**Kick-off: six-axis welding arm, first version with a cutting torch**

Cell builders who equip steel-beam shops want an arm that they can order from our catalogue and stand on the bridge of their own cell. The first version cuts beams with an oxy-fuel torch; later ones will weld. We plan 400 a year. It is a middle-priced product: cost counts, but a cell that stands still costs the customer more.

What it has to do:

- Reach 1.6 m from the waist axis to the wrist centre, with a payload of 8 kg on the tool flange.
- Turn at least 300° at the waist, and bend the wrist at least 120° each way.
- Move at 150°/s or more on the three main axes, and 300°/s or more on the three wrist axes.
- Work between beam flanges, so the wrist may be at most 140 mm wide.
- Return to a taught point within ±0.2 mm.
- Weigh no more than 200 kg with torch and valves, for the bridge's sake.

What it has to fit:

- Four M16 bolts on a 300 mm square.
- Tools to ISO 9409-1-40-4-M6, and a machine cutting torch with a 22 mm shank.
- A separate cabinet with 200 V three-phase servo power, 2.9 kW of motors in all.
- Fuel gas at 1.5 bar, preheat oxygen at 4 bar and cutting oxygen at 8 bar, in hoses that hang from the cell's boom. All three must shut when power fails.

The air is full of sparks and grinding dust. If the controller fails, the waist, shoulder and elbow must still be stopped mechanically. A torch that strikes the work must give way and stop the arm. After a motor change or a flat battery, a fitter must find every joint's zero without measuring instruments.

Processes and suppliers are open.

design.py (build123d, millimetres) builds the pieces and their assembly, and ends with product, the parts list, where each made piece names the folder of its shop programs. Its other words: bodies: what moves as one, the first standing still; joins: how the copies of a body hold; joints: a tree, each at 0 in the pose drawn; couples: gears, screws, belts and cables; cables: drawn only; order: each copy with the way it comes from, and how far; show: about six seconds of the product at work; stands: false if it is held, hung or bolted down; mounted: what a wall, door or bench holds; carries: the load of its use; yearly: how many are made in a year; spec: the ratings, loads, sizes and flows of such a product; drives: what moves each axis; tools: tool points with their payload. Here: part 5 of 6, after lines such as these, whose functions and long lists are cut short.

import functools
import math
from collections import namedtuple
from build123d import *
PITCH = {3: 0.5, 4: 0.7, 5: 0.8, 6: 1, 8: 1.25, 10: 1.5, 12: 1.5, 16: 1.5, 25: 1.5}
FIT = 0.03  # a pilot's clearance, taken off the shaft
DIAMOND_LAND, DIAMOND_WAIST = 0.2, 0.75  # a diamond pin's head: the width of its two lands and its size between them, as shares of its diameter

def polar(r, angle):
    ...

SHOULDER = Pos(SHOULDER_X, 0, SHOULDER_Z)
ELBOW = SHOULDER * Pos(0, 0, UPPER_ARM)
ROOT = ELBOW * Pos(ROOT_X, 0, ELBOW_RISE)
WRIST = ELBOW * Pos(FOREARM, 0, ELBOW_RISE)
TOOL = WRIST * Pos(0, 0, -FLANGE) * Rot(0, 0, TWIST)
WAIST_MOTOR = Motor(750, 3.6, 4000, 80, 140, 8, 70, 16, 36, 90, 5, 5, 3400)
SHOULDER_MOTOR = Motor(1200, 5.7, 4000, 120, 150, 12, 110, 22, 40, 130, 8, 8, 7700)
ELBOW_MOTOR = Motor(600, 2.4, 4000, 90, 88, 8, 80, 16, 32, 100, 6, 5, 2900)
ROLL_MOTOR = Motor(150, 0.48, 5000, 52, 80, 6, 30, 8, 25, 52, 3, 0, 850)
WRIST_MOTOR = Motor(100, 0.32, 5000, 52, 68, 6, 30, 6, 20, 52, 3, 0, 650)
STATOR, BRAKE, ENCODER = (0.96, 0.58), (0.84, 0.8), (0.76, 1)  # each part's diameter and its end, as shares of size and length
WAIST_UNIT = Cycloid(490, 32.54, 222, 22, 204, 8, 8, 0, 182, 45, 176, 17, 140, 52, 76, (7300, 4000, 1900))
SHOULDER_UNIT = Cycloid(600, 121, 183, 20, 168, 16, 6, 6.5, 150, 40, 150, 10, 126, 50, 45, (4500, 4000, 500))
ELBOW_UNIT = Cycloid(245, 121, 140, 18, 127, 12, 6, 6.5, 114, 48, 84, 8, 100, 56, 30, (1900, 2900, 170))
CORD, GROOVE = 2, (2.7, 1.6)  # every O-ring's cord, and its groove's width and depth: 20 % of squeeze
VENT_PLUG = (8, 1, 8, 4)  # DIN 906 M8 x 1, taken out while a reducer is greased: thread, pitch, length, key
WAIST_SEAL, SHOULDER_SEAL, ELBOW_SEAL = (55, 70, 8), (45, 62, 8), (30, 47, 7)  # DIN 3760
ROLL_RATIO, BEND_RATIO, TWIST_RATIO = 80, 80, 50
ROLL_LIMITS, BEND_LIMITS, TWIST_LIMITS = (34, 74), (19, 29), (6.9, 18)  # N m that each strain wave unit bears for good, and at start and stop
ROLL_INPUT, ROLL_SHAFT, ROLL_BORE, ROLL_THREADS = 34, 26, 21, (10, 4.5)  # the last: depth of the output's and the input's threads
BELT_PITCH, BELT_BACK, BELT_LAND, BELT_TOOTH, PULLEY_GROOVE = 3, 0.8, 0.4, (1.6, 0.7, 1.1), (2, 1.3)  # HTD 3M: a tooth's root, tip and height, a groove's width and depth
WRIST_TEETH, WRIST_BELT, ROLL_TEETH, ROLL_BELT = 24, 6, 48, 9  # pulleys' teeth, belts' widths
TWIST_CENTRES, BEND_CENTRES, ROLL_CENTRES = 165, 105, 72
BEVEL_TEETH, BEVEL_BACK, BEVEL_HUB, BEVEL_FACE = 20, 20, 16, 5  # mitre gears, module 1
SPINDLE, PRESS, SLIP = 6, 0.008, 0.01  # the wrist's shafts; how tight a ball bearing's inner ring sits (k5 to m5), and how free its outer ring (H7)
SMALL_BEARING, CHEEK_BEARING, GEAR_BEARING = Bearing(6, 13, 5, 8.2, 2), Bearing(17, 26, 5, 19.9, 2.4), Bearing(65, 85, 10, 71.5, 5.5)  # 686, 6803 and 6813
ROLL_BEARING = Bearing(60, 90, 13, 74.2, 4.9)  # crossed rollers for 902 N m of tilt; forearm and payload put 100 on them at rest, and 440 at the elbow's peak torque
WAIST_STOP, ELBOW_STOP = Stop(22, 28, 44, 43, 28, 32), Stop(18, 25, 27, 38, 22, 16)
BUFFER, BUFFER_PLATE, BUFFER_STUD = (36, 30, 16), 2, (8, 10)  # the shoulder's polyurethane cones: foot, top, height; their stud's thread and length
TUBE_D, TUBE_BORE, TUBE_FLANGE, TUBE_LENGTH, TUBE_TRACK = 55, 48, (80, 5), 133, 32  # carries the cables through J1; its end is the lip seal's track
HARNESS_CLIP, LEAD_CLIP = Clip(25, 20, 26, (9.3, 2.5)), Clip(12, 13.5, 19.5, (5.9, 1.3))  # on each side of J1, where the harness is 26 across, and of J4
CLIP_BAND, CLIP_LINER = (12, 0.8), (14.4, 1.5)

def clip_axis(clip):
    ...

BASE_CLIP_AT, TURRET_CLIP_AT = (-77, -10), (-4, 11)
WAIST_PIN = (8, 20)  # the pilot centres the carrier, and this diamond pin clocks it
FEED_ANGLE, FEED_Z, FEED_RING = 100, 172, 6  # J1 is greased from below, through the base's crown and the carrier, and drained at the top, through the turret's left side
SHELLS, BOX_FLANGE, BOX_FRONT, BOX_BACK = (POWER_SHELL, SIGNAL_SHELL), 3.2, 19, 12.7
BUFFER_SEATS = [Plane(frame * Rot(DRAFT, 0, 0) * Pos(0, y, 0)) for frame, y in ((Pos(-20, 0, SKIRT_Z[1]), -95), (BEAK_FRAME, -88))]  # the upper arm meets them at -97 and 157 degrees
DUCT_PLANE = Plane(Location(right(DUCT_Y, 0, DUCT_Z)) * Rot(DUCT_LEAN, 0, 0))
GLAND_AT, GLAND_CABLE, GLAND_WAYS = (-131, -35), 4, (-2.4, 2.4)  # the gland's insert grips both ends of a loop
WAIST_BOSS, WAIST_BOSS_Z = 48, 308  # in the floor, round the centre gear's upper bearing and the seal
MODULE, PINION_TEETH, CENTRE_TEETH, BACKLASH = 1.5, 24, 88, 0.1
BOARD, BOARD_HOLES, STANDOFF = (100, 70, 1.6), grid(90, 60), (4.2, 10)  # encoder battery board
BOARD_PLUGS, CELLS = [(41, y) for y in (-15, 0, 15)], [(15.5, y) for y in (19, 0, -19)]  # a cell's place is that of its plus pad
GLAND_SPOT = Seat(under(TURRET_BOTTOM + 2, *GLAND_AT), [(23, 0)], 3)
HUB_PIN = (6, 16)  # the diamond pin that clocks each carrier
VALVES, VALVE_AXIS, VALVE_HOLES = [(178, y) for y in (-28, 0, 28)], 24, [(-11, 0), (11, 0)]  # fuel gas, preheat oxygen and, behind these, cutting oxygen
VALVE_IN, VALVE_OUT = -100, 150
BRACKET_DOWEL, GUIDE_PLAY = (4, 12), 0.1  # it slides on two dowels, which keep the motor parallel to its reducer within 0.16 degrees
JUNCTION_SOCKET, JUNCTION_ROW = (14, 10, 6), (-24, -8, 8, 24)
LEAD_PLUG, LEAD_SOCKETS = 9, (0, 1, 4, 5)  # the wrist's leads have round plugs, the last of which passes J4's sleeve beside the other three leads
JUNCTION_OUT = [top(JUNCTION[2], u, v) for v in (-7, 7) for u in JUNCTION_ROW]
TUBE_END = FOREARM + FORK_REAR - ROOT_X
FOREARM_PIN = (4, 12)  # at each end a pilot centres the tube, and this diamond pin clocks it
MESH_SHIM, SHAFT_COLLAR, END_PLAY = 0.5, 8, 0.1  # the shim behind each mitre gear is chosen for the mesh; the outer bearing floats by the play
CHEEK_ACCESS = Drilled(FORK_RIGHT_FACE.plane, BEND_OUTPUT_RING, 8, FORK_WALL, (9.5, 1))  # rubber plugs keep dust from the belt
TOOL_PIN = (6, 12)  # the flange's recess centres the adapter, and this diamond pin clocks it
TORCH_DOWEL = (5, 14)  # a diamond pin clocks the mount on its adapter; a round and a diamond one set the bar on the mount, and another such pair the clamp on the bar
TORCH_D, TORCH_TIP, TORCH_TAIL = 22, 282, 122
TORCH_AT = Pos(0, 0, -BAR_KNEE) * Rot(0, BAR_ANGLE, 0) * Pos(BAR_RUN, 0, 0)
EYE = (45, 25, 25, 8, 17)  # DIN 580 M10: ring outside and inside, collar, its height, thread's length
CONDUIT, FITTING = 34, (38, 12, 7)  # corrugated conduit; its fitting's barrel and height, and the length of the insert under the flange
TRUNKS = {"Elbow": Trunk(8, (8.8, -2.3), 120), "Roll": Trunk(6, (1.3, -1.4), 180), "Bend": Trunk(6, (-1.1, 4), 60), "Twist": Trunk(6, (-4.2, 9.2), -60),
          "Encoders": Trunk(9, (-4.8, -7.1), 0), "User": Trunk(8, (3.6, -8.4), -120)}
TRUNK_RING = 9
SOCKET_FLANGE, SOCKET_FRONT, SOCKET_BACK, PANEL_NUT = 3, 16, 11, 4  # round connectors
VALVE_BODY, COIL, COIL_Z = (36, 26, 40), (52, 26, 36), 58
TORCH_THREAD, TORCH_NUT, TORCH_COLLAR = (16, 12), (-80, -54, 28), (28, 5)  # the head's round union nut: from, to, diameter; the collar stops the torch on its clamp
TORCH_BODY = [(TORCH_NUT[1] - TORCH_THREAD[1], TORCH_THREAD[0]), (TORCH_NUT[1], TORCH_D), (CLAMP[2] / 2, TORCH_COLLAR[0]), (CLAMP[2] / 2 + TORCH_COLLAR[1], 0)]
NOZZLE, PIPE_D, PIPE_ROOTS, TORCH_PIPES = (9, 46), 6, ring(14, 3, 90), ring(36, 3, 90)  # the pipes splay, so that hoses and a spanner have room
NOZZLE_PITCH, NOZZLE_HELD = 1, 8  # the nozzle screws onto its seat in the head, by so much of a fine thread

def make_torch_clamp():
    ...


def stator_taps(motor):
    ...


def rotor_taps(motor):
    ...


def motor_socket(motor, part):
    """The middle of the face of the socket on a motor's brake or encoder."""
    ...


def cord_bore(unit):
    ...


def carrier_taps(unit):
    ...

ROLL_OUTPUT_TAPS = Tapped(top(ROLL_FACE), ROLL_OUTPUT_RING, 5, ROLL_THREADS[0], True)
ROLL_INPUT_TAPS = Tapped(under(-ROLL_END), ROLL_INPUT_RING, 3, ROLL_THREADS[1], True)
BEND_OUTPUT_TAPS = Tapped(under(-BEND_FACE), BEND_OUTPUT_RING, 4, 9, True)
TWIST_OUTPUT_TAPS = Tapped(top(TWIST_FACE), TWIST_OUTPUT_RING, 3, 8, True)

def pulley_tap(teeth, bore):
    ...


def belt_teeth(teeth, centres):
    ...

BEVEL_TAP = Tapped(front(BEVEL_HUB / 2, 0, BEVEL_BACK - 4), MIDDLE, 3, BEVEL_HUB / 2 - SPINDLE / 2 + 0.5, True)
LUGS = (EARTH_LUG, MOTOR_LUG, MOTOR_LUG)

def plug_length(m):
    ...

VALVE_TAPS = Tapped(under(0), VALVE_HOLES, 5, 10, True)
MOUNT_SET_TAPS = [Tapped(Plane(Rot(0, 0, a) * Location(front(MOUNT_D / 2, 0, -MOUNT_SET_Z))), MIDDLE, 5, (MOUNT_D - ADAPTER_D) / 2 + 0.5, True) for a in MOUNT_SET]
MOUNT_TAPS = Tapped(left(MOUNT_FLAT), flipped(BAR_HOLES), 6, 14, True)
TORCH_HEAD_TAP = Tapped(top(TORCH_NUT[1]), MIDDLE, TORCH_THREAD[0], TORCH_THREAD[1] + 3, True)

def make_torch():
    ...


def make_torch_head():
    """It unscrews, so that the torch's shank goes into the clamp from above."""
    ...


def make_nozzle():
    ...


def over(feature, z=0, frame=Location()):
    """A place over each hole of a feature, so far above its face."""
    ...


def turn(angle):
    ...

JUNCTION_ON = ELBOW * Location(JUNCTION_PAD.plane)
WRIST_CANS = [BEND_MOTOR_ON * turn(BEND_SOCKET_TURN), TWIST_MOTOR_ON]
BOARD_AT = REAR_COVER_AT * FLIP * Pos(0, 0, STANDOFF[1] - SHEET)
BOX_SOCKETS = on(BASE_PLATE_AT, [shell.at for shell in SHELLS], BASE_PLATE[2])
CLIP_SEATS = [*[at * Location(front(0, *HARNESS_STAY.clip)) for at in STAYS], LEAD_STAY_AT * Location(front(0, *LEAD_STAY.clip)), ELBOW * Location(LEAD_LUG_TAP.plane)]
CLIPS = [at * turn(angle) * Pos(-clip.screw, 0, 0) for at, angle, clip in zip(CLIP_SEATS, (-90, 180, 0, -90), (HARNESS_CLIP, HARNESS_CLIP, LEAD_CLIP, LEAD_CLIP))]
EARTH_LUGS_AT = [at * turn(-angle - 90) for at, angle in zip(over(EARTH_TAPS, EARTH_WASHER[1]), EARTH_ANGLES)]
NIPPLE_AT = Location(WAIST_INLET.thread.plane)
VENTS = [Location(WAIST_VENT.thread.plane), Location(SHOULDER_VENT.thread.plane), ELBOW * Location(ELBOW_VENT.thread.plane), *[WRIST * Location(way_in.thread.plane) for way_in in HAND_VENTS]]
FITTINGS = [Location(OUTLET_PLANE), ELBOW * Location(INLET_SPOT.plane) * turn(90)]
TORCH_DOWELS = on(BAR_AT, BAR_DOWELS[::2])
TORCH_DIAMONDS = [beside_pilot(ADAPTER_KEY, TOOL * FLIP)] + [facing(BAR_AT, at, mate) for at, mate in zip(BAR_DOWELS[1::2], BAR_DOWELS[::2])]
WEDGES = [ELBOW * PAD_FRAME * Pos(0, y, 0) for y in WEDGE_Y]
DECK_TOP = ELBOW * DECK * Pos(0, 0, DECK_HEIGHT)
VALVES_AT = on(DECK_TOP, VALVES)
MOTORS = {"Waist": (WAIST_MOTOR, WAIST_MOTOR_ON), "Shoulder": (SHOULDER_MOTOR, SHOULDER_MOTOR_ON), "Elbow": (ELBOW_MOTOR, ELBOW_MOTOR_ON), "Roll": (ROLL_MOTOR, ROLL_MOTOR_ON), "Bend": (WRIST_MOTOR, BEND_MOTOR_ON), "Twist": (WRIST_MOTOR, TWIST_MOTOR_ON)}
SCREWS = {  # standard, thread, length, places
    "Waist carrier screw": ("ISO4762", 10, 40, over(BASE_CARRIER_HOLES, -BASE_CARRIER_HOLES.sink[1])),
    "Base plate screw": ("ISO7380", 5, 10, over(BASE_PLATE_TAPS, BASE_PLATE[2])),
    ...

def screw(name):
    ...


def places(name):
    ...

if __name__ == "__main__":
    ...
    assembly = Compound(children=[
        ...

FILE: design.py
        TOOL * TORCH_AT * make_torch_clamp(),  # Torch clamp-1
        TOOL * TORCH_AT * make_torch(),  # Torch-1
        TOOL * TORCH_AT * make_torch_head(),  # Torch head-1
        TOOL * TORCH_AT * make_nozzle(),  # Nozzle-1
        *[at * screw("Waist carrier screw") for at in places("Waist carrier screw")],  # Waist carrier screw
        *[at * screw("Base plate screw") for at in places("Base plate screw")],  # Base plate screw
        *[at * screw("Power receptacle screw") for at in places("Power receptacle screw")],  # Power receptacle screw
        *[at * screw("Receptacle screw") for at in places("Receptacle screw")],  # Receptacle screw
        *[at * screw("Earth screw") for at in places("Earth screw")],  # Earth screw
        *[at * screw("Stay screw") for at in places("Stay screw")],  # Stay screw
        *[at * screw("Lead stay screw") for at in places("Lead stay screw")],  # Lead stay screw
        *[at * screw("Clip screw") for at in places("Clip screw")],  # Clip screw
        *[at * screw("Waist case screw") for at in places("Waist case screw")],  # Waist case screw
        *[at * screw("Waist motor screw") for at in places("Waist motor screw")],  # Waist motor screw
        *[at * screw("Pinion screw") for at in places("Pinion screw")],  # Pinion screw
        *[at * screw("Shoulder case screw") for at in places("Shoulder case screw")],  # Shoulder case screw
        *[at * screw("Shoulder draw bolt") for at in places("Shoulder draw bolt")],  # Shoulder draw bolt
        *[at * screw("Shoulder motor screw") for at in places("Shoulder motor screw")],  # Shoulder motor screw
        *[at * screw("Shoulder cover screw") for at in places("Shoulder cover screw")],  # Shoulder cover screw
        *[at * screw("Lid screw") for at in places("Lid screw")],  # Lid screw
        *[at * screw("Rear cover screw") for at in places("Rear cover screw")],  # Rear cover screw
        *[at * screw("Board screw") for at in places("Board screw")],  # Board screw
        *[at * screw("Guard screw") for at in places("Guard screw")],  # Guard screw
        *[at * screw("Duct drain screw") for at in places("Duct drain screw")],  # Duct drain screw
        *[at * screw("Rating plate screw") for at in places("Rating plate screw")],  # Rating plate screw
        *[at * screw("Fitting screw") for at in places("Fitting screw")],  # Fitting screw
        *[at * screw("Blanking screw") for at in places("Blanking screw")],  # Blanking screw
        *[at * screw("Lower hub screw") for at in places("Lower hub screw")],  # Lower hub screw
        *[at * screw("Lower hub bolt") for at in places("Lower hub bolt")],  # Lower hub bolt
        *[at * screw("Upper hub screw") for at in places("Upper hub screw")],  # Upper hub screw
        *[at * screw("Upper hub bolt") for at in places("Upper hub bolt")],  # Upper hub bolt
        *[at * screw("Grease plug") for at in places("Grease plug")],  # Grease plug
        *[at * screw("Elbow case screw") for at in places("Elbow case screw")],  # Elbow case screw
        *[at * screw("Elbow draw bolt") for at in places("Elbow draw bolt")],  # Elbow draw bolt
        *[at * screw("Elbow motor screw") for at in places("Elbow motor screw")],  # Elbow motor screw
        *[at * screw("Elbow cover screw") for at in places("Elbow cover screw")],  # Elbow cover screw
        *[at * screw("Junction screw") for at in places("Junction screw")],  # Junction screw
        *[at * screw("Port plate screw") for at in places("Port plate screw")],  # Port plate screw
        *[at * screw("Roll case screw") for at in places("Roll case screw")],  # Roll case screw
        *[at * screw("Hollow pulley screw") for at in places("Hollow pulley screw")],  # Hollow pulley screw
        *[at * screw("Roll motor screw") for at in places("Roll motor screw")],  # Roll motor screw
        *[at * screw("Roll pulley set screw") for at in places("Roll pulley set screw")],  # Roll pulley set screw
        *[at * screw("Bracket screw") for at in places("Bracket screw")],  # Bracket screw
        *[at * screw("Belt guard screw") for at in places("Belt guard screw")],  # Belt guard screw
        *[at * screw("Front wedge screw") for at in places("Front wedge screw")],  # Front wedge screw
        *[at * screw("Rear wedge screw") for at in places("Rear wedge screw")],  # Rear wedge screw
        *[at * screw("Deck screw") for at in places("Deck screw")],  # Deck screw
        *[at * screw("Valve screw") for at in places("Valve screw")],  # Valve screw
        *[at * screw("Hose bracket screw") for at in places("Hose bracket screw")],  # Hose bracket screw
        *[at * screw("Retainer screw") for at in places("Retainer screw")],  # Retainer screw
        *[at * screw("Roll flange screw") for at in places("Roll flange screw")],  # Roll flange screw
        *[at * screw("Root screw") for at in places("Root screw")],  # Root screw
        *[at * screw("Collar screw") for at in places("Collar screw")],  # Collar screw
        *[at * screw("Bend case screw") for at in places("Bend case screw")],  # Bend case screw
        *[at * screw("Bend motor screw") for at in places("Bend motor screw")],  # Bend motor screw
        *[at * screw("Twist motor screw") for at in places("Twist motor screw")],  # Twist motor screw
        *[at * screw("Bend plate screw") for at in places("Bend plate screw")],  # Bend plate screw
        *[at * screw("Twist plate screw") for at in places("Twist plate screw")],  # Twist plate screw
        *[at * screw("Pulley set screw") for at in places("Pulley set screw")],  # Pulley set screw
        *[at * screw("Right cover screw") for at in places("Right cover screw")],  # Right cover screw
        *[at * screw("Left cover screw") for at in places("Left cover screw")],  # Left cover screw
        *[at * screw("Wrist body screw") for at in places("Wrist body screw")],  # Wrist body screw
        *[at * screw("Cartridge set screw") for at in places("Cartridge set screw")],  # Cartridge set screw
        *[at * screw("Gear set screw") for at in places("Gear set screw")],  # Gear set screw
        *[at * screw("Twist case screw") for at in places("Twist case screw")],  # Twist case screw
        *[at * screw("Tool flange screw") for at in places("Tool flange screw")],  # Tool flange screw
        *[at * screw("Adapter screw") for at in places("Adapter screw")],  # Adapter screw
        *[at * screw("Mount set screw") for at in places("Mount set screw")],  # Mount set screw
        *[at * screw("Bar screw") for at in places("Bar screw")],  # Bar screw
        *[at * screw("Clamp screw") for at in places("Clamp screw")],  # Clamp screw
    ])


# ================================================================ the product
ORANGE, GREY, BLACK = "#e0482a paint", "#55595c paint", "#26282a paint"
IRON, CAST_ALUMINIUM, ALUMINIUM, STEEL_SHEET, TOUGH_STEEL = "cast iron", "aluminium A356", "aluminium 6061-T6", "steel DC01", "structural steel S355"
MADE = {
    "Base": (IRON, GREY), "Base plate": (STEEL_SHEET, BLACK), "Centre tube": ("steel C45", "bright steel"),
    "Turret": (IRON, GREY), "Turret lid": (STEEL_SHEET, GREY), "Rear cover": (STEEL_SHEET, BLACK), "Cable guard": (STEEL_SHEET, BLACK), "Rating plate": ("aluminium 5052-H32", "aluminium"),
    "Blanking plate": (STEEL_SHEET, "zinc steel"), "Shoulder cover": (CAST_ALUMINIUM, GREY), "Battery board": ("FR4", "green"), "Waist pinion": ("case-hardening steel 16MnCr5", "bright steel"), "Pinion washer": (STEEL_SHEET, "blackened steel"),
    "Upper arm": (CAST_ALUMINIUM, ORANGE), "Elbow housing": (CAST_ALUMINIUM, ORANGE), "Elbow cover": (CAST_ALUMINIUM, ORANGE), "Port plate": (STEEL_SHEET, BLACK), "Roll motor bracket": (STEEL_SHEET, "zinc steel"),
    "Right wedge": (ALUMINIUM, BLACK), "Left wedge": (ALUMINIUM, BLACK), "Valve deck": (STEEL_SHEET, ORANGE), "Hose bracket": (STEEL_SHEET, ORANGE),
    "Roll flange": (ALUMINIUM, ORANGE), "Cable sleeve": ("acetal (POM)", "white plastic"), "Forearm": (CAST_ALUMINIUM, ORANGE), "Wrist fork": (CAST_ALUMINIUM, ORANGE),
    "Right wrist cover": (CAST_ALUMINIUM, ORANGE), "Left wrist cover": (CAST_ALUMINIUM, ORANGE), "Motor plate": (STEEL_SHEET, "zinc steel"), "Wrist body": (CAST_ALUMINIUM, ORANGE),
    "Bevel cartridge": ("steel C45", "bright steel"), "Cross shaft": ("steel C45", "bright steel"), "Drop shaft": ("steel C45", "bright steel"), "Tool flange": ("alloy steel 42CrMo4", "blackened steel"),
    "Mount adapter": (ALUMINIUM, "aluminium"), "Torch bar": (ALUMINIUM, "#ddd2a0 aluminium"), "Torch clamp": (ALUMINIUM, "aluminium"), "Harness stay": (STEEL_SHEET, "zinc steel"),
    "Bearing retainer": (ALUMINIUM, ORANGE), "Waist stop pin": (TOUGH_STEEL, "bright steel"), "Elbow stop pin": (TOUGH_STEEL, "bright steel"), "Belt guard": (STEEL_SHEET, "zinc steel"), "Lead stay": (STEEL_SHEET, "zinc steel"),
}


def point(frame, x=0, y=0, z=0):
    return [round(v, 3) for v in (frame * Pos(x, y, z)).position]


def way(frame, x=0, y=0, z=1):
    return [round(v, 5) for v in (frame * Pos(x, y, z)).position - frame.position]


def threads(*features):
    return [{"male": False, "d": f.m, "pitch": PITCH[f.m], "from": point(at), "to": point(at, z=-f.depth)} for f in features for at in over(f)]


def thread(m, z0, z1, male=True):
    return {"male": male, "d": m, "pitch": PITCH[m], "from": [0, 0, z0], "to": [0, 0, z1]}


def bought(name, material, finish, grams, listed=()):
    return {"bought": name, "material": material, "finish": finish, "grams": round(grams, 2), **({"threads": list(listed)} if listed else {})}


def motor_pieces(prefix, motor):
    name = f"AC servo motor 200 V {motor.watts} W, {motor.torque} N m, {motor.rpm} rpm, flange {motor.size}, with shaft seal, 24 V holding brake, 17-bit absolute encoder and plugs that grip their cables"
    return {f"{prefix} stator": bought(name, "steel", "black paint", 0.55 * motor.grams, threads(*stator_taps(motor))), f"{prefix} rotor": bought(name, "steel", "bright steel", 0.22 * motor.grams, threads(*rotor_taps(motor))),
            f"{prefix} brake": bought(name, "steel", "dark grey paint", 0.18 * motor.grams), f"{prefix} encoder": bought(name, "plastic", "black plastic", 0.05 * motor.grams)}


def cycloid_pieces(prefix, unit, seal, gear):
    name = f"cycloidal reducer, {unit.torque} N m, {unit.ratio} to 1, case {unit.case}, with main bearings and {gear}"
    return {f"{prefix} reducer case": bought(name, "alloy steel", "blackened steel", unit.grams[0]), f"{prefix} reducer carrier": bought(name, "alloy steel", "blackened steel", unit.grams[1], threads(*carrier_taps(unit))),
            f"{prefix} {gear}": bought(name, "hardened alloy steel", "bright steel", unit.grams[2]), f"{prefix} O-ring": {"bought": f"ORING {cord_bore(unit)}x{CORD}"},
            f"{prefix} seal": bought("rotary shaft seal {} x {} x {}, type A, nbr".format(*seal), "rubber", "black rubber", seal[1] * 0.4)}


def wave_pieces(prefix, name, grams, output_taps, *input_taps):
    return {f"{prefix} reducer case": bought(name, "alloy steel", "blackened steel", grams[0]), f"{prefix} reducer output": bought(name, "bearing steel", "bright steel", grams[1], threads(output_taps)),
            f"{prefix} reducer input": bought(name, "alloy steel", "bright steel", grams[2], threads(*input_taps))}


def bearing_pieces(prefix, name, bearing, grams):
    name = name.format(*bearing)
    return {f"{prefix} bearing inner ring": bought(name, "bearing steel", "bright steel", 0.42 * grams), f"{prefix} bearing outer ring": bought(name, "bearing steel", "bright steel", 0.58 * grams)}


def diamond_pin(d, length):
    return bought(f"diamond dowel pin {d} p6 x {length}, straight, head {d - FIT:g} over two lands of {DIAMOND_LAND * d:g}, hardened and ground", "hardened steel", "bright steel", 0.0048 * d**2 * length)


def nozzle_thread(male):
    return {"male": male, "d": NOZZLE[0], "pitch": NOZZLE_PITCH, "from": [0, 0, NOZZLE[1] - TORCH_TIP], "to": [0, 0, NOZZLE[1] + NOZZLE_HELD - TORCH_TIP]}


def stop_sleeve(stop):
    return bought(f"polyurethane tube {stop.sleeve} x {stop.neck} x {stop.high}, 90 Shore A", "polyurethane rubber", "#e0482a rubber", 0.001 * (stop.sleeve**2 - stop.neck**2) * stop.high)


def belt_piece(teeth, width, centres):
    count = belt_teeth(teeth, centres)
    return {**bought(f"timing belt round-tooth 3 mm, {width} wide, endless, {count * BELT_PITCH} long, {count} teeth", "rubber", "black rubber", count * width / 150), "flexible": True}


def connector_pieces(size, m, pins):
    return {f"{size} receptacle": bought(f"round panel receptacle M{m}, {pins}, keyed", "aluminium", "#3a3f38 paint", 2 * m, [thread(m, 0, -SOCKET_BACK), thread(m, SOCKET_FRONT, SOCKET_FLANGE)]),
            f"{size} panel nut": bought(f"panel nut M{m} x {PITCH[m]}", "brass", "nickel", m / 4, [thread(m, 0, PANEL_NUT, False)]),
            f"{size} plug": bought(f"round cable plug M{m}, {pins}, keyed, with cable clamp", "aluminium", "#3a3f38 paint", 3 * m, [thread(m, SOCKET_FLANGE, SOCKET_FRONT, False)])}


def clip_pieces(prefix, clip):
    name = f"retaining clip DIN 3016, {clip.size} x {CLIP_BAND[0]}, rubber-lined, for an M5 socket screw"
    return {f"{prefix} band": bought(name, "zinc steel", "zinc steel", clip.grams[0]), f"{prefix} liner": bought(name, "rubber", "black rubber", clip.grams[1])}


def lug_pieces(prefix, colour, cores, grams):
    name = f"crimp ring terminal M5, {colour}, {cores} mm2"
    return {prefix: bought(name, "copper, tinned", "tin", grams[0]), f"{prefix} sleeve": bought(name, "pvc", f"{colour} plastic", grams[1])}


VALVE, MOUNT = "gas solenoid valve 2/2, shut at rest, 24 V 8 W, G1/4, 1 MPa, cleaned for oxygen, with check valve and hose fittings", "torch collision mount, 70 mm, with break switch"
TORCH, TORCH_END = f"machine cutting torch, shank {TORCH_D}, with three EN 560 inlets and a flashback arrestor in each", f"cutting torch head with union nut M{TORCH_THREAD[0]} x {PITCH[TORCH_THREAD[0]]} and nozzle"
STOP_BUFFER = "conical stop buffer {} / {} x {}, polyurethane 90 Shore A on a steel plate, stud M{} x {}".format(*BUFFER, *BUFFER_STUD)
PAINTED_OVER = ("Lower hub screw", "Lower hub bolt", "Upper hub screw", "Upper hub bolt", "Grease plug", "Root screw", "Collar screw", "Right cover screw", "Left cover screw", "Elbow cover screw")
PLATED = ("Deck screw", "Duct drain screw")
BOUGHT = {
    **motor_pieces("Waist", WAIST_MOTOR), **motor_pieces("Shoulder", SHOULDER_MOTOR), **motor_pieces("Elbow", ELBOW_MOTOR), **motor_pieces("Roll", ROLL_MOTOR), **motor_pieces("Wrist", WRIST_MOTOR),
    **cycloid_pieces("Waist", WAIST_UNIT, WAIST_SEAL, "centre gear"), **cycloid_pieces("Shoulder", SHOULDER_UNIT, SHOULDER_SEAL, "input gear"), **cycloid_pieces("Elbow", ELBOW_UNIT, ELBOW_SEAL, "input gear"),
    **wave_pieces("Roll", f"strain wave reducer, hollow-shaft unit size 20 without output bearing, {ROLL_RATIO} to 1, {ROLL_LIMITS[0]} N m", (520, 190, 85), ROLL_OUTPUT_TAPS, ROLL_INPUT_TAPS),
    **wave_pieces("Bend", f"strain wave reducer, flat unit size 17, {BEND_RATIO} to 1, {BEND_LIMITS[0]} N m mean load, with input shaft and crossed roller bearing", (240, 140, 42), BEND_OUTPUT_TAPS),
    **wave_pieces("Twist", f"strain wave reducer, square unit size 14, {TWIST_RATIO} to 1, {TWIST_LIMITS[0]} N m mean load, with crossed roller bearing", (250, 135, 95), TWIST_OUTPUT_TAPS),
    "Roll belt": belt_piece(ROLL_TEETH, ROLL_BELT, ROLL_CENTRES), "Bend belt": belt_piece(WRIST_TEETH, WRIST_BELT, BEND_CENTRES), "Twist belt": belt_piece(WRIST_TEETH, WRIST_BELT, TWIST_CENTRES),
    "Hollow pulley": bought(f"timing pulley HTD 3M, {ROLL_TEETH} teeth, {ROLL_BELT} mm belt, flanged, bore {ROLL_BORE}, six holes", "aluminium", "aluminium", 41),
    "Roll pulley": bought(f"timing pulley HTD 3M, {ROLL_TEETH} teeth, {ROLL_BELT} mm belt, bore {ROLL_MOTOR.shaft}, no hub, no flanges", "aluminium", "aluminium", 46, threads(pulley_tap(ROLL_TEETH, ROLL_MOTOR.shaft))),
    **{name: bought(f"timing pulley HTD 3M, {WRIST_TEETH} teeth, {WRIST_BELT} mm belt, bore {SPINDLE}, no hub, {sides}", "aluminium", "aluminium", 8, threads(pulley_tap(WRIST_TEETH, SPINDLE)))
       for name, sides in (("Wrist pulley", "flanged"), ("Motor pulley", "no flanges"))},
    "Mitre gear": bought(f"mitre gear, module 1, {BEVEL_TEETH} teeth, bore {SPINDLE}, hardened", "hardened alloy steel", "blackened steel", 18, threads(BEVEL_TAP)),
    **bearing_pieces("Shaft", "ball bearing 686-2RS C3, {} x {} x {}, sealed", SMALL_BEARING, 2.7), **bearing_pieces("Cheek", "ball bearing 6803-2RS C3, {} x {} x {}, sealed", CHEEK_BEARING, 8),
    **bearing_pieces("Gear", "ball bearing 6813, {} x {} x {}", GEAR_BEARING, 128), **bearing_pieces("Roll", "crossed roller bearing {} x {} x {}, split outer ring, sealed, 24.3 kN, 902 N m of tilt", ROLL_BEARING, 300),
    "Mesh shim": bought(f"precision shim ring {SPINDLE} x {SHAFT_COLLAR} x {MESH_SHIM}, from a set in steps of 0.05", "spring steel", "bright steel", 0.09),
    "Waist stop sleeve": stop_sleeve(WAIST_STOP), "Elbow stop sleeve": stop_sleeve(ELBOW_STOP),
    "Buffer plate": bought(STOP_BUFFER, "zinc steel", "blackened steel", 20, [thread(BUFFER_STUD[0], -BUFFER_STUD[1], 0)]), "Buffer pad": bought(STOP_BUFFER, "polyurethane rubber", "#3c3e40 rubber", 15),
    "Torch dowel": {"bought": "ISO2338 {}x{}".format(*TORCH_DOWEL)}, "Drain O-ring": {"bought": f"ORING {FEED_RING}x{CORD}"},
    "Waist dowel": diamond_pin(*WAIST_PIN), "Hub dowel": diamond_pin(*HUB_PIN), "Torch diamond dowel": diamond_pin(*TORCH_DOWEL), "Forearm dowel": diamond_pin(*FOREARM_PIN), "Tool dowel": diamond_pin(*TOOL_PIN),
    "Standoff": {"bought": f"STANDOFF M3x{STANDOFF[1]}", "finish": "blackened steel"}, "Hose bracket nut": {"bought": "ISO7040 M5"}, "Clip nut": {"bought": "ISO7040 M5"},
    "Tube O-ring": {"bought": f"ORING {TUBE_FLANGE[0] - 2 * CORD}x{CORD}"}, "Motor O-ring": {"bought": f"ORING {WAIST_MOTOR.pilot - 2 * CORD}x{CORD}"},
    "Vent plug": bought("taper screw plug DIN906 M8x1, steel, hexagon socket 4", "mild steel S235", "blackened steel", 2.5, [{**thread(VENT_PLUG[0], 0, -VENT_PLUG[2]), "pitch": VENT_PLUG[1]}]),
    "Cheek plug": bought(f"ribbed blind plug for a hole of {CHEEK_ACCESS.d} mm, nbr", "rubber", "black rubber", 0.4),
    **clip_pieces("Clip", HARNESS_CLIP), **clip_pieces("Lead clip", LEAD_CLIP), "Bracket dowel": {"bought": "ISO2338 {}x{}".format(*BRACKET_DOWEL)},
    "Earth washer": bought("toothed lock washer DIN6798 A 5.3", "spring steel", "zinc steel", 0.3), **lug_pieces("Earth lug", "blue", "1.5-2.5", (0.76, 0.09)), **lug_pieces("Motor earth lug", "red", "0.5-1.5", (0.51, 0.08)),
    "Eye bolt": bought("eye bolt DIN580 M10, 230 kg, steel C15E, zinc-plated", "forged steel C15E", "zinc steel", 93, [thread(10, -EYE[4], 0)]),
    "Grease nipple": bought("cone-head lubricator M8 x 1", "zinc steel", "zinc steel", 4.4, [{**thread(VENT_PLUG[0], -5.5, 0), "pitch": VENT_PLUG[1]}]),
    "Brass plug": bought("brass blanking plug M16 x 1.5, domed, hexagon socket", "brass", "brass", 30, [thread(16, -8, 0)]),
    "Cable gland": bought(f"cable gland M16 x 1.5, nylon, with a two-hole insert for {GLAND_CABLE} mm cables", "pa6", "#ddd8c8 plastic", 7, [thread(16, -8, 0)]),
    "Conduit fitting": bought(f"conduit fitting with square flange, straight, for {CONDUIT} mm corrugated conduit, with a split insert that grips six cables", "pa6", "black plastic", 22),
    **connector_pieces("Large", 25, "12 pins, 60 V, 5 A"), **connector_pieces("Small", 12, "8 pins, 30 V, 2 A"),
    "Power receptacle": bought("round box-mount receptacle MS3102A32-7P, 7 pins of 23 A and 28 of 13 A, 500 V, keyed", "aluminium", "#3a3f38 paint", 100),
    "Base receptacle": bought("round box-mount receptacle MS3102A28-21P, 37 pins, 500 V, 13 A, keyed", "aluminium", "#3a3f38 paint", 75),
    "Junction block": bought(f"harness plug block with twelve differently keyed sockets and plugs that grip their cables, four of them round and {LEAD_PLUG} mm across, 250 V, 6 A", "pa6", "white plastic", 70),
    "Gas valve": bought(VALVE, "brass", "#6b6048 brass", 700, threads(VALVE_TAPS)), "Valve coil": bought(VALVE, "plastic", "black plastic", 140),
    "Collision mount flange": bought(MOUNT, "aluminium", "aluminium", 95, threads(*MOUNT_SET_TAPS)), "Collision mount body": bought(MOUNT, "aluminium", "black paint", 485, threads(MOUNT_TAPS)), "Collision mount ring": bought(MOUNT, "aluminium", "aluminium", 25),
    "Torch": bought(TORCH, "brass", "#c9b48c brass", 460, [thread(TORCH_THREAD[0], TORCH_BODY[0][0], TORCH_NUT[1])]),
    "Torch head": bought(TORCH_END, "brass", "#c9b48c brass", 270, [*threads(TORCH_HEAD_TAP), nozzle_thread(False)]), "Nozzle": bought(TORCH_END, "copper", "copper", 28, [nozzle_thread(True)]),
    **{name: {"bought": f"{standard} M{m}x{length}", "finish": ORANGE if name in PAINTED_OVER else "blackened steel" if standard in ("ISO4762", "ISO4026") and name not in PLATED else "zinc steel"} for name, (standard, m, length, _) in SCREWS.items()},
}
COUNT = {"Cheek plug": 5, "Standoff": 4, "Eye bolt": 2, "Buffer plate": 2, "Buffer pad": 2, "Hub dowel": 2, "Gas valve": len(VALVES), "Valve coil": len(VALVES), "Hose bracket nut": 2, "Forearm dowel": 2, "Bracket dowel": 2, "Motor plate": 2,
         "Wrist stator": 2, "Wrist brake": 2, "Wrist encoder": 2, "Bevel cartridge": 2, "Shaft bearing outer ring": 4, "Torch dowel": len(TORCH_DOWELS), "Torch diamond dowel": len(TORCH_DIAMONDS), **{name: len(row[3]) for name, row in SCREWS.items()}}

def copies(names):
    """The copies in a list of names with commas between; a name without a number stands for all its copies."""
    return [copy for name in names.split(", ") for copy in ([name] if name[-1].isdigit() else [f"{name}-{k + 1}" for k in range(COUNT.get(name, 1))])]


BODIES = {
    "base": "Base",
    "turret": "Turret, Waist reducer case, Waist case screw, Waist O-ring, Waist seal, Waist stator, Waist brake, Waist encoder, Waist motor screw, Motor O-ring, Vent plug-1, Vent plug-2, Gear bearing outer ring, Buffer plate, Buffer pad, "
              "Harness stay-2, Stay screw-3, Stay screw-4, Clip band-2, Clip liner-2, Clip screw-2, Clip nut-2, Turret lid, Lid screw, Rear cover, Rear cover screw, Standoff, Battery board, Board screw, "
              "Cable guard, Guard screw, Rating plate, Rating plate screw, Blanking plate, Blanking screw, Cable gland, Eye bolt, Conduit fitting-1, Shoulder seal, Shoulder O-ring, Shoulder reducer case, Shoulder case screw, "
              "Shoulder stator, Shoulder brake, Shoulder encoder, Shoulder motor screw, Shoulder cover, Shoulder cover screw, Duct drain screw, Fitting screw-1, Fitting screw-2, Fitting screw-3, Fitting screw-4",
    "centre gear": "Waist centre gear, Gear bearing inner ring",
    "waist rotor": "Waist rotor, Waist pinion, Pinion washer, Pinion screw",
    "shoulder rotor": "Shoulder rotor, Shoulder input gear, Shoulder draw bolt",
    "upper arm": "Upper arm, Shoulder reducer carrier, Elbow reducer carrier, Hub dowel, Lower hub screw, Lower hub bolt, Upper hub screw, Upper hub bolt, Grease plug",
    "elbow": "Elbow housing, Elbow seal, Elbow O-ring, Elbow reducer case, Elbow case screw, Elbow stator, Elbow brake, Elbow encoder, Elbow motor screw, Elbow cover, Elbow cover screw, Brass plug, Vent plug-3, Conduit fitting-2, Junction block, Junction screw, "
             "Fitting screw-5, Fitting screw-6, Fitting screw-7, Fitting screw-8, Elbow stop pin, Elbow stop sleeve, Roll bearing outer ring, Bearing retainer, Retainer screw, "
             "Port plate, Port plate screw, Large receptacle, Large panel nut, Large plug, Small receptacle, Small panel nut, Small plug, Roll reducer case, Roll case screw, Roll belt, Roll motor bracket, Bracket screw, "
             "Bracket dowel, Belt guard, Belt guard screw, Lead clip band-2, Lead clip liner-2, Clip screw-4, "
             "Roll stator, Roll brake, Roll encoder, Roll motor screw, Right wedge, Left wedge, Front wedge screw, Rear wedge screw, Valve deck, Deck screw, Gas valve, Valve coil, Valve screw, Hose bracket, Hose bracket screw, Hose bracket nut",
    "elbow rotor": "Elbow rotor, Elbow input gear, Elbow draw bolt",
    "roll input": "Roll reducer input, Hollow pulley, Hollow pulley screw",
    "roll rotor": "Roll rotor, Roll pulley, Roll pulley set screw",
    "forearm": "Forearm, Roll reducer output, Roll bearing inner ring, Roll flange, Roll flange screw, Cable sleeve, Forearm dowel, Root screw, Wrist fork, Collar screw, Right wrist cover, Right cover screw, Left wrist cover, Left cover screw, Motor plate, "
               "Wrist stator, Wrist brake, Wrist encoder, Bend motor screw, Twist motor screw, Bend plate screw, Twist plate screw, Bend belt, Twist belt, Bend reducer case, Bend case screw, Cheek bearing outer ring, Cheek plug, "
               "Lead stay, Lead stay screw, Lead clip band-1, Lead clip liner-1, Clip screw-3, Clip nut-3",
    "bend rotor": "Wrist rotor-1, Motor pulley-1, Pulley set screw-1",
    "bend input": "Bend reducer input, Wrist pulley-1, Pulley set screw-3",
    "twist rotor": "Wrist rotor-2, Motor pulley-2, Pulley set screw-2",
    "wrist": "Wrist body, Bend reducer output, Wrist body screw, Bevel cartridge, Cartridge set screw, Shaft bearing outer ring, Cheek bearing inner ring, Twist reducer case, Twist case screw, Vent plug-4, Vent plug-5",
    "cross shaft": "Cross shaft, Wrist pulley-2, Pulley set screw-4, Mitre gear-1, Mesh shim-1, Gear set screw-1, Shaft bearing inner ring-1, Shaft bearing inner ring-2",
    "drop shaft": "Drop shaft, Twist reducer input, Mitre gear-2, Mesh shim-2, Gear set screw-2, Shaft bearing inner ring-3, Shaft bearing inner ring-4",
    "tool": "Tool flange, Twist reducer output, Tool flange screw, Tool dowel, Mount adapter, Adapter screw, Collision mount flange, Collision mount body, Collision mount ring, Mount set screw, Torch dowel, Torch diamond dowel, Torch bar, Bar screw, Torch clamp, Clamp screw, Torch, Torch head, Nozzle",
}
X, Y, Z = [1, 0, 0], [0, 1, 0], [0, 0, 1]
BACK, NEAR, BELOW = [-1, 0, 0], [0, -1, 0], [0, 0, -1]


def hinge(name, fixed, moves, frame, axis, travel=None):
    return {"name": name, "type": "hinge", "on": fixed, "moves": moves, "at": point(frame), "axis": axis, **({"range": travel} if travel else {})}


def couple(follows, drive, between, **how):
    return {"follows": follows, "drive": drive, "between": copies(between), **how}


CYCLOID_EFFICIENCY, WAVE_EFFICIENCY = 0.75, 0.7
WAIST_RATIO = WAIST_UNIT.ratio * CENTRE_TEETH / PINION_TEETH


def drive(joint, by, motor, ratio, speed, rated, peak, **more):
    """Rated and peak torque are the motor's after the gearing, or the reducer's own where that is less."""
    torque = motor.torque * ratio * (CYCLOID_EFFICIENCY if motor.key else WAVE_EFFICIENCY)
    return {"joint": joint, "by": copies(by), "rated": round(min(torque, rated), 1), "peak": round(min(3 * torque, peak)), "speed": speed, "brake": True, **more}


def put(names, side=None, travel=60):
    return {"put": [names] if names[0] == "@" else copies(names), **({"from": side, "travel": travel} if side else {})}


def screwed(name, first=1, last=None):
    numbers = range(first, (last or len(places(name))) + 1)
    return {"put": [f"{name}-{k}" for k in numbers], "from": way(places(name)[first - 1]), "travel": SCREWS[name][2] + 25}


def laid_in(name):
    """Screws on the forearm come in from the side, and then go along it."""
    return [{"put": [f"{name}-{k + 1}"], "path": [[(SCREWS[name][2] + 2) * v for v in way(at)], [0, point(at)[1], point(at)[2] - point(WRIST)[2]]]} for k, at in enumerate(places(name))]


def group(name, side, travel, *steps):
    """Steps that are done aside, and the step that brings the group in."""
    return [{"group": name, "steps": list(steps)}, put("@" + name, side, travel)]


def motor(prefix, number=1):
    return ", ".join(f"{prefix} {part}-{number}" for part in ("stator", "rotor", "brake", "encoder"))


def bearing(number):
    return f"Shaft bearing inner ring-{number}, Shaft bearing outer ring-{number}"


def belt_on(name):
    return {"put": [f"{name} belt-1"], "in_place": "wound"}  # it is endless: hung on the flanged pulley, slid onto the plain one, and tensioned by its motor's slots


def harness_clip(number, *path):
    seat, name = CLIP_SEATS[number - 1], f"harness clip {number}"
    steps = [put(f"Harness stay-{number}"), put(f"Clip band-{number}, Clip liner-{number}", way(seat), 15), screwed("Clip screw", number, number), put(f"Clip nut-{number}", way(seat, z=-1), 12)]
    return [{"group": name, "steps": steps}, {"put": ["@" + name], "path": list(path)}, screwed("Stay screw", 2 * number - 1, 2 * number)]


def wrist_motor(name, number, side):
    return [*group(f"{name.lower()} motor", side, 110, put(motor("Wrist", number)), put(f"Motor plate-{number}", side, 30), screwed(f"{name} motor screw"), put(f"Motor pulley-{number}", side, 20), screwed("Pulley set screw", number, number)),
            belt_on(name), screwed(f"{name} plate screw")]


def cartridge(name, number, shaft, outward, *first):
    """Each press bears on an inner ring and ends on a shoulder. The cartridge then slides in by hand, and its shaft is turned until the gears mesh."""
    inward = [-v for v in outward]
    geared = group(shaft.lower(), inward, 80, put(shaft), put(bearing(2 * number - 1), inward, 25), put(f"Mesh shim-{number}", inward, 20), put(f"Mitre gear-{number}", inward, 25), screwed("Gear set screw", number, number))
    return group(name, outward, 110, put(f"Bevel cartridge-{number}"), *first, *geared, put(bearing(2 * number), outward, 50))


def geared_motor(prefix, travel):
    """The input gear is bolted to its motor on the bench."""
    return [*group(f"{prefix.lower()} motor", Y, travel, put(motor(prefix)), put(f"{prefix} input gear", NEAR, 45), screwed(f"{prefix} draw bolt")), screwed(f"{prefix} motor screw")]


BAR_DOWEL_COPIES = "Torch dowel, Torch diamond dowel-2, Torch diamond dowel-3"
ORDER = [
    put("Base"), put("Centre tube", Z, 20), put("Tube O-ring", Z, 130), put("Drain O-ring", Z, 20), put("Waist dowel", Z, 20), put("Waist stop pin", Z, 60), put("Waist stop sleeve", Z, 40), put("Grease nipple", way(NIPPLE_AT), 15),
    *group("turret", Z, 140, put("Turret"), put("Waist seal", BELOW, 120), put("Waist O-ring", BELOW),
           *group("waist reducer", BELOW, 110, put("Waist reducer case, Waist reducer carrier"),
                  *group("centre gear", Z, 60, put("Waist centre gear"), put("Gear bearing inner ring, Gear bearing outer ring", Z, 15))), screwed("Waist case screw"),
           put("Blanking plate", BELOW, 20), screwed("Blanking screw"), put("Cable gland", BELOW, 20), screwed("Duct drain screw"),
           *[put(f"Buffer plate-{k + 1}, Buffer pad-{k + 1}", way(Location(seat)), 15) for k, seat in enumerate(BUFFER_SEATS)]),
    screwed("Waist carrier screw"), put("Earth washer-1, Earth washer-2, Earth washer-3", BELOW, 170), put("Earth lug, Earth lug sleeve", BELOW, 170),
    *[put(f"Motor earth lug-{k}, Motor earth lug sleeve-{k}", BELOW, 170) for k in (1, 2)], screwed("Earth screw"), *harness_clip(1, [0, 0, -170]),
    *group("base connectors", BACK, 30, put("Base plate"), put("Power receptacle, Base receptacle", BACK, 20), screwed("Power receptacle screw"), screwed("Receptacle screw")), screwed("Base plate screw"),
    *harness_clip(2, [0, 0, 15], [-40, 0, 0], [0, 0, 160]), put("Motor O-ring", Z, 170),
    *group("waist motor", Z, 220, put(motor("Waist")), put("Waist pinion", BELOW, 40), put("Pinion washer", BELOW, 10), screwed("Pinion screw")), screwed("Waist motor screw"), put("Vent plug-1", Y, 15),
    put("Shoulder seal", NEAR, 40), put("Shoulder O-ring", NEAR, 20), put("Shoulder reducer case, Shoulder reducer carrier", NEAR, 110), screwed("Shoulder case screw"),
    *geared_motor("Shoulder", 220), put("Vent plug-2", way(VENTS[1]), 15), put("Conduit fitting-1", way(FITTINGS[0]), 15), screwed("Fitting screw", 1, 4),
    *group("upper arm", NEAR, 120, put("Upper arm"), put("Hub dowel", Y, 50)), screwed("Lower hub screw"), screwed("Lower hub bolt"),
    *group("elbow", Y, 60, put("Elbow housing"), put("Elbow stop pin", NEAR, 55), put("Elbow stop sleeve", NEAR, 25), put("Elbow seal", NEAR), put("Elbow O-ring", NEAR, 40), put("Elbow reducer case, Elbow reducer carrier", NEAR), screwed("Elbow case screw"),
           *geared_motor("Elbow", 140), {"put": ["Junction block-1"], "path": [[0, 1, 0], [0, 0, -3], [0, 120, 0]]}, screwed("Junction screw"), put("Conduit fitting-2", NEAR, 15), screwed("Fitting screw", 5, 8), put("Brass plug", NEAR, 15), put("Vent plug-3", way(VENTS[2]), 15),
           put("Bracket dowel", Y, 120), put("Belt guard", Y, 120), screwed("Belt guard screw"),
           *group("roll reducer", X, 80, put("Roll reducer case, Roll reducer output, Roll reducer input"), put("Hollow pulley", BACK, 20), screwed("Hollow pulley screw")), screwed("Roll case screw"),
           *group("roll motor", Y, 120, put(motor("Roll")), put("Roll motor bracket", X, 70), screwed("Roll motor screw"), put("Roll pulley", X, 25), screwed("Roll pulley set screw")),
           belt_on("Roll"), screwed("Bracket screw"),
           *group("roll flange", X, 35, put("Roll flange"), put("Forearm dowel-1", X, 15), put("Bearing retainer", BACK, 35), put("Roll bearing inner ring, Roll bearing outer ring", BACK, 25)),
           screwed("Retainer screw"), screwed("Roll flange screw"), put("Cable sleeve", X, 110), put("Lead clip band-2, Lead clip liner-2", Y, 80), screwed("Clip screw", 4, 4),
           *group("elbow connectors", BACK, 30, put("Port plate"), put("Large receptacle, Small receptacle", BACK, 20), put("Large panel nut, Small panel nut", X, 20)), screwed("Port plate screw")),
    screwed("Upper hub screw"), screwed("Upper hub bolt"), screwed("Grease plug"),
    put("Forearm", X, 20), *laid_in("Root screw"),
    *group("wrist", X, 40, put("Wrist fork"),
           *group("wrist body", X, 110, put("Wrist body"), *cartridge("drop cartridge", 2, "Drop shaft", BELOW), screwed("Cartridge set screw", 3, 3), *[put(f"Vent plug-{k + 1}", way(VENTS[k]), 15) for k in (3, 4)],
                  put("Twist reducer case, Twist reducer input, Twist reducer output", BELOW, 40), screwed("Twist case screw"),
                  *group("tool flange", BELOW, 15, put("Tool flange"), put("Tool dowel", BELOW, 15)), screwed("Tool flange screw")),
           put("Bend reducer case, Bend reducer input, Bend reducer output", Y, 40), screwed("Bend case screw"), screwed("Wrist body screw"), put("Cheek plug", NEAR, 10),
           *cartridge("cross cartridge", 1, "Cross shaft", NEAR, put("Cheek bearing inner ring, Cheek bearing outer ring", NEAR, 12)), *[screwed("Cartridge set screw", k, k) for k in (1, 2)],
           put("Wrist pulley-2", NEAR, 20), screwed("Pulley set screw", 4, 4), put("Wrist pulley-1", Y, 20), screwed("Pulley set screw", 3, 3),
           *wrist_motor("Bend", 1, Y), *wrist_motor("Twist", 2, NEAR), put("Forearm dowel-2", BACK, 15),
           put("Lead stay", BACK, 15), screwed("Lead stay screw"), put("Lead clip band-1, Lead clip liner-1", Z, 15), screwed("Clip screw", 3, 3), put("Clip nut-3", BELOW, 12)),
    *laid_in("Collar screw"),
    put("Right wrist cover", NEAR, 25), screwed("Right cover screw"), put("Left wrist cover", Y, 25), screwed("Left cover screw"), put("Elbow cover", Y, 30), screwed("Elbow cover screw"),
    put("Shoulder cover", Y, 25), screwed("Shoulder cover screw"), put("Turret lid", Z, 20), screwed("Lid screw"), put("Cable guard", way(Location(DUCT_PLANE)), 20), screwed("Guard screw"),
    *group("rear cover", BACK, 40, put("Rear cover"), put("Standoff", BACK, 15), put("Battery board", X, 15), screwed("Board screw")), screwed("Rear cover screw"),
    put("Rating plate", NEAR, 15), screwed("Rating plate screw"), put("Eye bolt", Z, 25),
    put("Right wedge, Left wedge", way(WEDGES[0]), 20), screwed("Front wedge screw"), screwed("Rear wedge screw"),
    *group("valve deck", way(DECK_TOP), 20, put("Valve deck"), put("Hose bracket", way(DECK_TOP), 20), screwed("Hose bracket screw"), put("Hose bracket nut", way(DECK_TOP, z=-1), 20),
           *[put(f"Gas valve-{k}, Valve coil-{k}", way(DECK_TOP, -1, 0, 0), 80) for k in (1, 2, 3)], screwed("Valve screw")), screwed("Deck screw"),
    put("Large plug, Small plug", BACK, 25),
    *group("mount adapter", BELOW, 15, put("Mount adapter"), put("Torch diamond dowel-1", BELOW, 15)), screwed("Adapter screw"),
    put("Collision mount flange, Collision mount body, Collision mount ring", BELOW, 25), *[screwed("Mount set screw", k, k) for k in (1, 2, 3)],
    *group("torch bar", way(TOOL, 0, 1, 0), 20, put("Torch bar"), put(BAR_DOWEL_COPIES, way(TOOL, 0, -1, 0), 15)), screwed("Bar screw", 1, 2),
    put("Torch clamp", way(TOOL, 0, -1, 0), 20), screwed("Bar screw", 3, 4), put("Torch", way(TOOL * TORCH_AT), 105), screwed("Clamp screw"), put("Torch head, Nozzle", way(TOOL * TORCH_AT, z=-1), 20),
]


def course(body, frame, points, start=None, end=None):
    """Points of a cable on one body, with the directions in which it starts and ends, if these are set."""
    ways = [start, *[None] * (len(points) - 2), end][-len(points):]
    return [[body, point(frame, *p), *([way(frame, *w)] if w else [])] for p, w in zip(points, ways)]


def cable(size, *courses, finish="black rubber"):
    return {"d": size, "finish": finish, "through": [stop for part in courses for stop in part]}


def to_motor(body, name, part):
    unit, at = MOTORS[name]
    return course(body, WRIST_CANS[0] if name == "Bend" else at, [motor_socket(unit, part)], end=(0, -1, 0))


def to_junction(socket):
    return course("elbow", JUNCTION_ON * Location(socket), [(0, 0, -JUNCTION_SOCKET[2])], end=BELOW)


def backward(stops):
    return [[body, at, *[[-w for w in heading] for heading in rest]] for body, at, *rest in stops[::-1]]


HERE = Location()
SLACK_LOOP = [(-26, -6, 74, -36), (34, 0, 30, -8), (78, 0, 46, 50), (80, 0, 92, 118), (40, 0, 122, 143), (5, 0, 155, 117), (0, 0, 190, 90)]  # x, y, z and the harness's climb
# The conduit is 1005 long, and 975 serve at J3's worst angle with bends of three diameters; it slides in the upper arm, where its slack lies in a bow
CONDUIT_WAY = [(-6, -146, -60), (4, -149, -10), (-2, -147, 45), (-20, -143, 100), (-57, -131, 160), (-82, -102, 250), (-68, -95, 345), (-49, -107, 425), (-29, -161, 479)]  # about J2
CONDUIT_LOOP = [(18, -211, -79), (72, -216, -65), (131, -174, -42), (159, -116, 21)]  # about J3
# The cables' ways in the turret, in the base, in the elbow housing and in the wrist fork
TURRET_WAYS = {
    "Waist power": [(-14, 29, 389), (-20, 90, 404), (-59, 100, 402)], "Waist encoder": [(-23, 14, 379), (-31, 51, 413), (-44, 86, 419), (-65, 90, 423)],
    "Shoulder power": [(11, 25, 385), (37, 55, 418), (62, 79, 439)], "Shoulder encoder": [(15, 54, 389), (67, 105, 441), (75, 112, 446)], "Waist backup": [(-138, 21, 394), (-112, 71, 409), (-88, 81, 422)],
    "Shoulder backup": [(-136, 24, 372), (-105, 59, 379), (-34, 88, 392), (51, 106, 430), (72, 111, 439)], "Arm backup": [(-120, -10, 359), (-72, -15, 365), (-40, -2, 369), (-16, 6, 370)],
    "Encoders": [(21, -16, 405), (92, -22, 367), (117, -24, 328), (126, -77, 274), (127, -112, 277)], "User": [(28, -3, 396), (81, 16, 372), (89, -33, 310), (73, -94, 302), (102, -126, 291)],
    "Elbow": [(20, 2, 383), (58, -19, 379), (90, -32, 321), (103, -60, 306), (106, -95, 289), (113, -113, 295)], "Roll": [(20, 6, 391), (81, -15, 346), (109, -57, 302), (104, -95, 282), (104, -118, 292)],
    "Bend": [(6, 16, 385), (42, 8, 387), (85, -10, 344), (112, -46, 304), (118, -86, 289), (122, -111, 292)],
    "Twist": [(0, 23, 384), (39, 1, 405), (90, -19, 352), (119, -47, 304), (124, -88, 284), (121, -122, 287)]}
EARTH_WAYS = [[(-127, 53, 113), (-83, 56, 138)], [(-85, 63, 122), (-79, 65, 125)], [(-123, 50, 111), (-43, 68, 135), (0, 77, 148)]]
ELBOW_WAYS = {
    "Encoders": [(158, -39, 46), (142, -25, 47), (126, -21, 55), (111, -27, 72)], "User": [(149, -39, 35), (134, -29, 41), (113, -30, 58), (98, -37, 77)],
    "Bend": [(157, -30, 39), (130, -20, 43), (105, -21, 64), (80, -34, 83)], "Twist": [(147, -38, 45), (123, -29, 63)], "Elbow": [(163, -36, 32), (127, -17, 23), (79, 31, 5)],
    "Roll": [(153, -34, 23), (121, -16, 2), (94, 6, -1)], "Elbow encoder": [(93, 11, 87), (84, 32, 71), (80, 40, 60), (78, 43, 53)],
    "Roll encoder": [(111, -7, 98), (85, -7, 74), (55, -11, 39), (51, -10, 12), (61, 6, 5)], "Large user": [(92, -4, 128), (55, -8, 121), (-12, -27, 89), (-37, -31, 77)],
    "Small user": [(100, 0, 128), (68, 2, 120), (-11, -23, 98)], "Bend power": [(86, -6, 121)], "Twist power": [(99, -8, 110)], "Bend encoder": [(95, -16, 120)], "Twist encoder": [(105, 4, 116)]}
FORK_WAYS = {
    "Bend power": [(-222, 2, 12), (-184, -1, 27), (-145, -4, 29)], "Bend encoder": [(-220, -9, 10), (-185, -11, 27), (-142, -14, 27)], "Twist power": [(-209, 17, -1)],
    "Twist encoder": [(-226, 18, 2), (-210, 27, 0)]}


def in_turret(name):
    return course("turret", HERE, TURRET_WAYS[name])


def in_elbow(name):
    return course("elbow", ELBOW, ELBOW_WAYS[name])


def in_clip(number, u=0, v=0):
    """Where a cable enters and leaves a P-clip, so far from its middle."""
    axis = clip_axis(HARNESS_CLIP if number < 2 else LEAD_CLIP)
    return [point(CLIPS[number], u, side * CLIP_LINER[0] / 2, axis + v) for side in (1, -1)]


def up_the_waist(socket, u, v):
    """From a base receptacle through both clips, between which 500 of harness take the waist's twist. u, v: where the cable lies in the tight bundle."""
    beside = lambda x, y, z, climb: (x + polar(u, climb)[1], y + v, z - polar(u, climb)[0])
    return (course("base", BOX_SOCKETS[socket], [(-v, -u, -BOX_BACK)], end=BELOW) + course("base", HERE, [beside(*at, 0) for at in sorted(in_clip(0))], X, X) + course("base", HERE, [beside(*at) for at in SLACK_LOOP], end=Z)
            + course("turret", HERE, [beside(TURRET_CLIP_AT[0] / 2, TURRET_CLIP_AT[1] / 2, WAIST_BOSS_Z, 90)]) + course("turret", HERE, [beside(*at, 90) for at in in_clip(1)], Z, Z))


def alongside(start, stops, end, across, u, v, lay=0):
    """The way of a cable that lies (u, v) beside a bundle's middle. start, end: the points before and after the stops; across: where u points at the start; lay: the bundle's twist."""
    line, across, moved = [Vector(at) for at in (start, *[at for _, at in stops], end)], Vector(across), []
    for k, ((body, _), before, at, after) in enumerate(zip(stops, line, line[1:], line[2:]), 1):
        along = ((at - before).normalized() + (after - at).normalized()).normalized()
        across -= along * across.dot(along)
        moved += course(body, Location(Plane(at, across, along)) * turn(lay * k / (len(stops) + 1)), [(u, v, 0)])
    return moved


def through_the_arm(u=0, v=0):
    """The conduit's way from the duct to the elbow housing, or that of a cable so far beside its middle."""
    between = course("upper arm", SHOULDER, CONDUIT_WAY) + course("elbow", ELBOW, CONDUIT_LOOP)
    stops = alongside(point(FITTINGS[0], z=FITTING[1]), between, point(FITTINGS[1], z=FITTING[1]), way(FITTINGS[0], 1, 0, 0), u, v, 180)
    return course("turret", FITTINGS[0], [(u, v, FITTING[1])], end=Z) + stops + course("elbow", FITTINGS[1], [(u, -v, FITTING[1])], end=BELOW)


def trunk(name, socket, end):
    size, in_bundle, in_fitting = TRUNKS[name]
    u, v = polar(TRUNK_RING, in_fitting)
    return cable(size, up_the_waist(socket, *in_bundle), in_turret(name), course("turret", FITTINGS[0], [(u, v, -FITTING[2])], end=Z), through_the_arm(u, v),
                 course("elbow", FITTINGS[1], [(u, -v, -FITTING[2])], end=BELOW), in_elbow(name), end)


def from_junction(size, name, number, *rest):
    return cable(size, backward(to_junction(JUNCTION_OUT[number])), in_elbow(name), *rest)


def to_wrist(name, part, number, y, z):
    """Between the clips on both sides of J4, 470 of straight lead take the roll's twist. y, z: where it lies in the bundle."""
    size, lead = (TRUNKS[name].size, f"{name} power") if part is BRAKE else (4, f"{name} encoder")
    between = course("forearm", ROOT, [(12, y, z), (TUBE_END / 2, 2 * y, 2 * z)], X, X)
    return from_junction(size, lead, number, course("elbow", HERE, sorted(in_clip(3, z, y)), X, X), between, course("forearm", HERE, sorted(in_clip(2, y, z)), X, X),
                         course("forearm", WRIST, FORK_WAYS[lead]), to_motor("forearm", name, part))


def earth_core(size, number, u, v):
    lug = LUGS[number]
    return cable(size, course("base", BOX_SOCKETS[0], [(u, v, -BOX_BACK)], end=BELOW), course("base", HERE, EARTH_WAYS[number]),
                 course("base", EARTH_LUGS_AT[number], [(lug.neck + lug.length, 0, lug.barrel / 2)], end=BACK), finish="#8fb52c plastic")


def hose_bundle(u=0, v=0):
    """The way of the torch's hoses from the valves to the wrist, or that of one so far beside their middle."""
    radius, lead = SLACK_TURN
    slack = [point(SLACK_TURN_AT, *polar(radius, 90 - 30 * k), lead * (k / 12 - 0.5)) for k in range(1, 12)]
    stops = course("elbow", HERE, [HOSE_ARCH[0], *slack, *HOSE_ARCH[1:4]]) + course("forearm", HERE, HOSE_ARCH[4:])
    return alongside(point(VALVES_AT[1], VALVE_OUT, 0, VALVE_AXIS), stops, TORCH_BOWS[2][0], Y, u, v, HOSE_LAY)


def to_torch(size, valve, pipe, u, v):
    return cable(size, valve_end(valve, VALVE_OUT, X), hose_bundle(u, v), course("tool", HERE, TORCH_BOWS[pipe]), course("tool", TOOL * TORCH_AT, [(*TORCH_PIPES[pipe], TORCH_TAIL)], end=BELOW))


def hanging(u, v, loop):
    """A supply line's way from behind the elbow, where it lies (u, v) beside the others' middle, through its loop to the cell's boom."""
    return alongside(point(VALVES_AT[1], VALVE_IN, 0, VALVE_AXIS), SUPPLY_BUNDLE, SUPPLY_LOOPS[1][0], Y, u, v) + course("base", HERE, loop)


def wrap(size, width, stops, number, finish="black rubber"):
    """A strap, tie or clamp round a bundle, at one of its stops."""
    (_, before, *_), (body, at, *_), (_, after, *_) = stops[number - 1:number + 2]
    along = (Vector(at) - Vector(before)).normalized() + (Vector(after) - Vector(at)).normalized()
    return cable(size, course(body, Location(Plane(at, z_dir=along)), [(0, 0, -width / 2), (0, 0, width / 2)], Z, Z), finish=finish)


# The torch's hoses are formed to one slack turn ahead of the valves, which opens as the wrist turns, and springs back.
# They are 1450 to 1500 long, and 1250 serve with roll and twist both at their ends
SLACK_TURN, SLACK_TURN_AT, HOSE_LAY = (58, 34), Location(Plane((544, -14, 1286), (1, 1, 0), (2, -2, 1))), 120  # its radius and lead
HOSE_ARCH = [(503, 14, 1338), (581, 16, 1356), (669, 8, 1344), (777, -10, 1319), (940, 4, 1301), (1073, 6, 1211), (1132, -10, 1141)]
TORCH_BOWS = [[(1240, -64, 1056), (1254, -93, 983)], [(1217, -77, 1061), (1218, -112, 987)], [(1232, -75, 1047), (1259, -125, 990)]]
SWITCH_LOOP = [(1232, -14, 1068), (1290, -6, 1052), (1312, -2, 1096), (1262, 0, 1116), (1170, 4, 1084), (1126, -6, 1030), (1092, -30, 990)]  # the collision switch's lead turns back to the mount
SUPPLY_BUNDLE = course("elbow", HERE, [(38, -10, 1243), (-2, -12, 1222), (-24, -14, 1186), (-52, -16, 1026)]) + course("base", HERE, [(-62, -16, 797)])
SUPPLY_LOOPS = [[(x, y, z) for x, z in loop] for y, loop in (  # the red hose, the black, the grey and the control cable
    (-28, [(-99, 685), (-157, 641), (-237, 619), (-313, 649), (-372, 725), (-409, 875), (-436, 1100)]),
    (-21, [(-80, 638), (-136, 565), (-202, 539), (-280, 553), (-352, 622), (-400, 732), (-425, 880), (-452, 1100)]),
    (-4, [(-80, 640), (-130, 570), (-198, 544), (-276, 558), (-350, 628), (-395, 740), (-416, 885), (-442, 1100)]),
    (12, [(-86, 660), (-132, 590), (-196, 563), (-272, 576), (-342, 642), (-386, 750), (-407, 888), (-434, 1100)]))]
valve_end = lambda k, x, out: course("elbow", VALVES_AT[k], [(x, 0, VALVE_AXIS)], end=out)
to_coil = lambda k: course("elbow", VALVES_AT[k], [(-135, 0, VALVE_AXIS + 15), (-80, 0, VALVE_AXIS + 18), (-8 - COIL[0] / 2, 0, COIL_Z + 4)], end=X)
plug_end = lambda at, m: course("elbow", at, [(0, 0, plug_length(m))], end=Z)
through_the_gland = lambda side: (backward(to_motor("turret", "Waist", ENCODER)) + course("turret", HERE, [(-98, 86, 420 + side), (-128, 52, 396 + side), (-132, -24 - side, 338)])
                                  + course("turret", Location(GLAND_SPOT.plane), [(0, side, -8), (0, side, 23)], Z, Z))
board_end = lambda k: course("turret", BOARD_AT, [(*BOARD_PLUGS[k], BOARD[2])], end=Z)
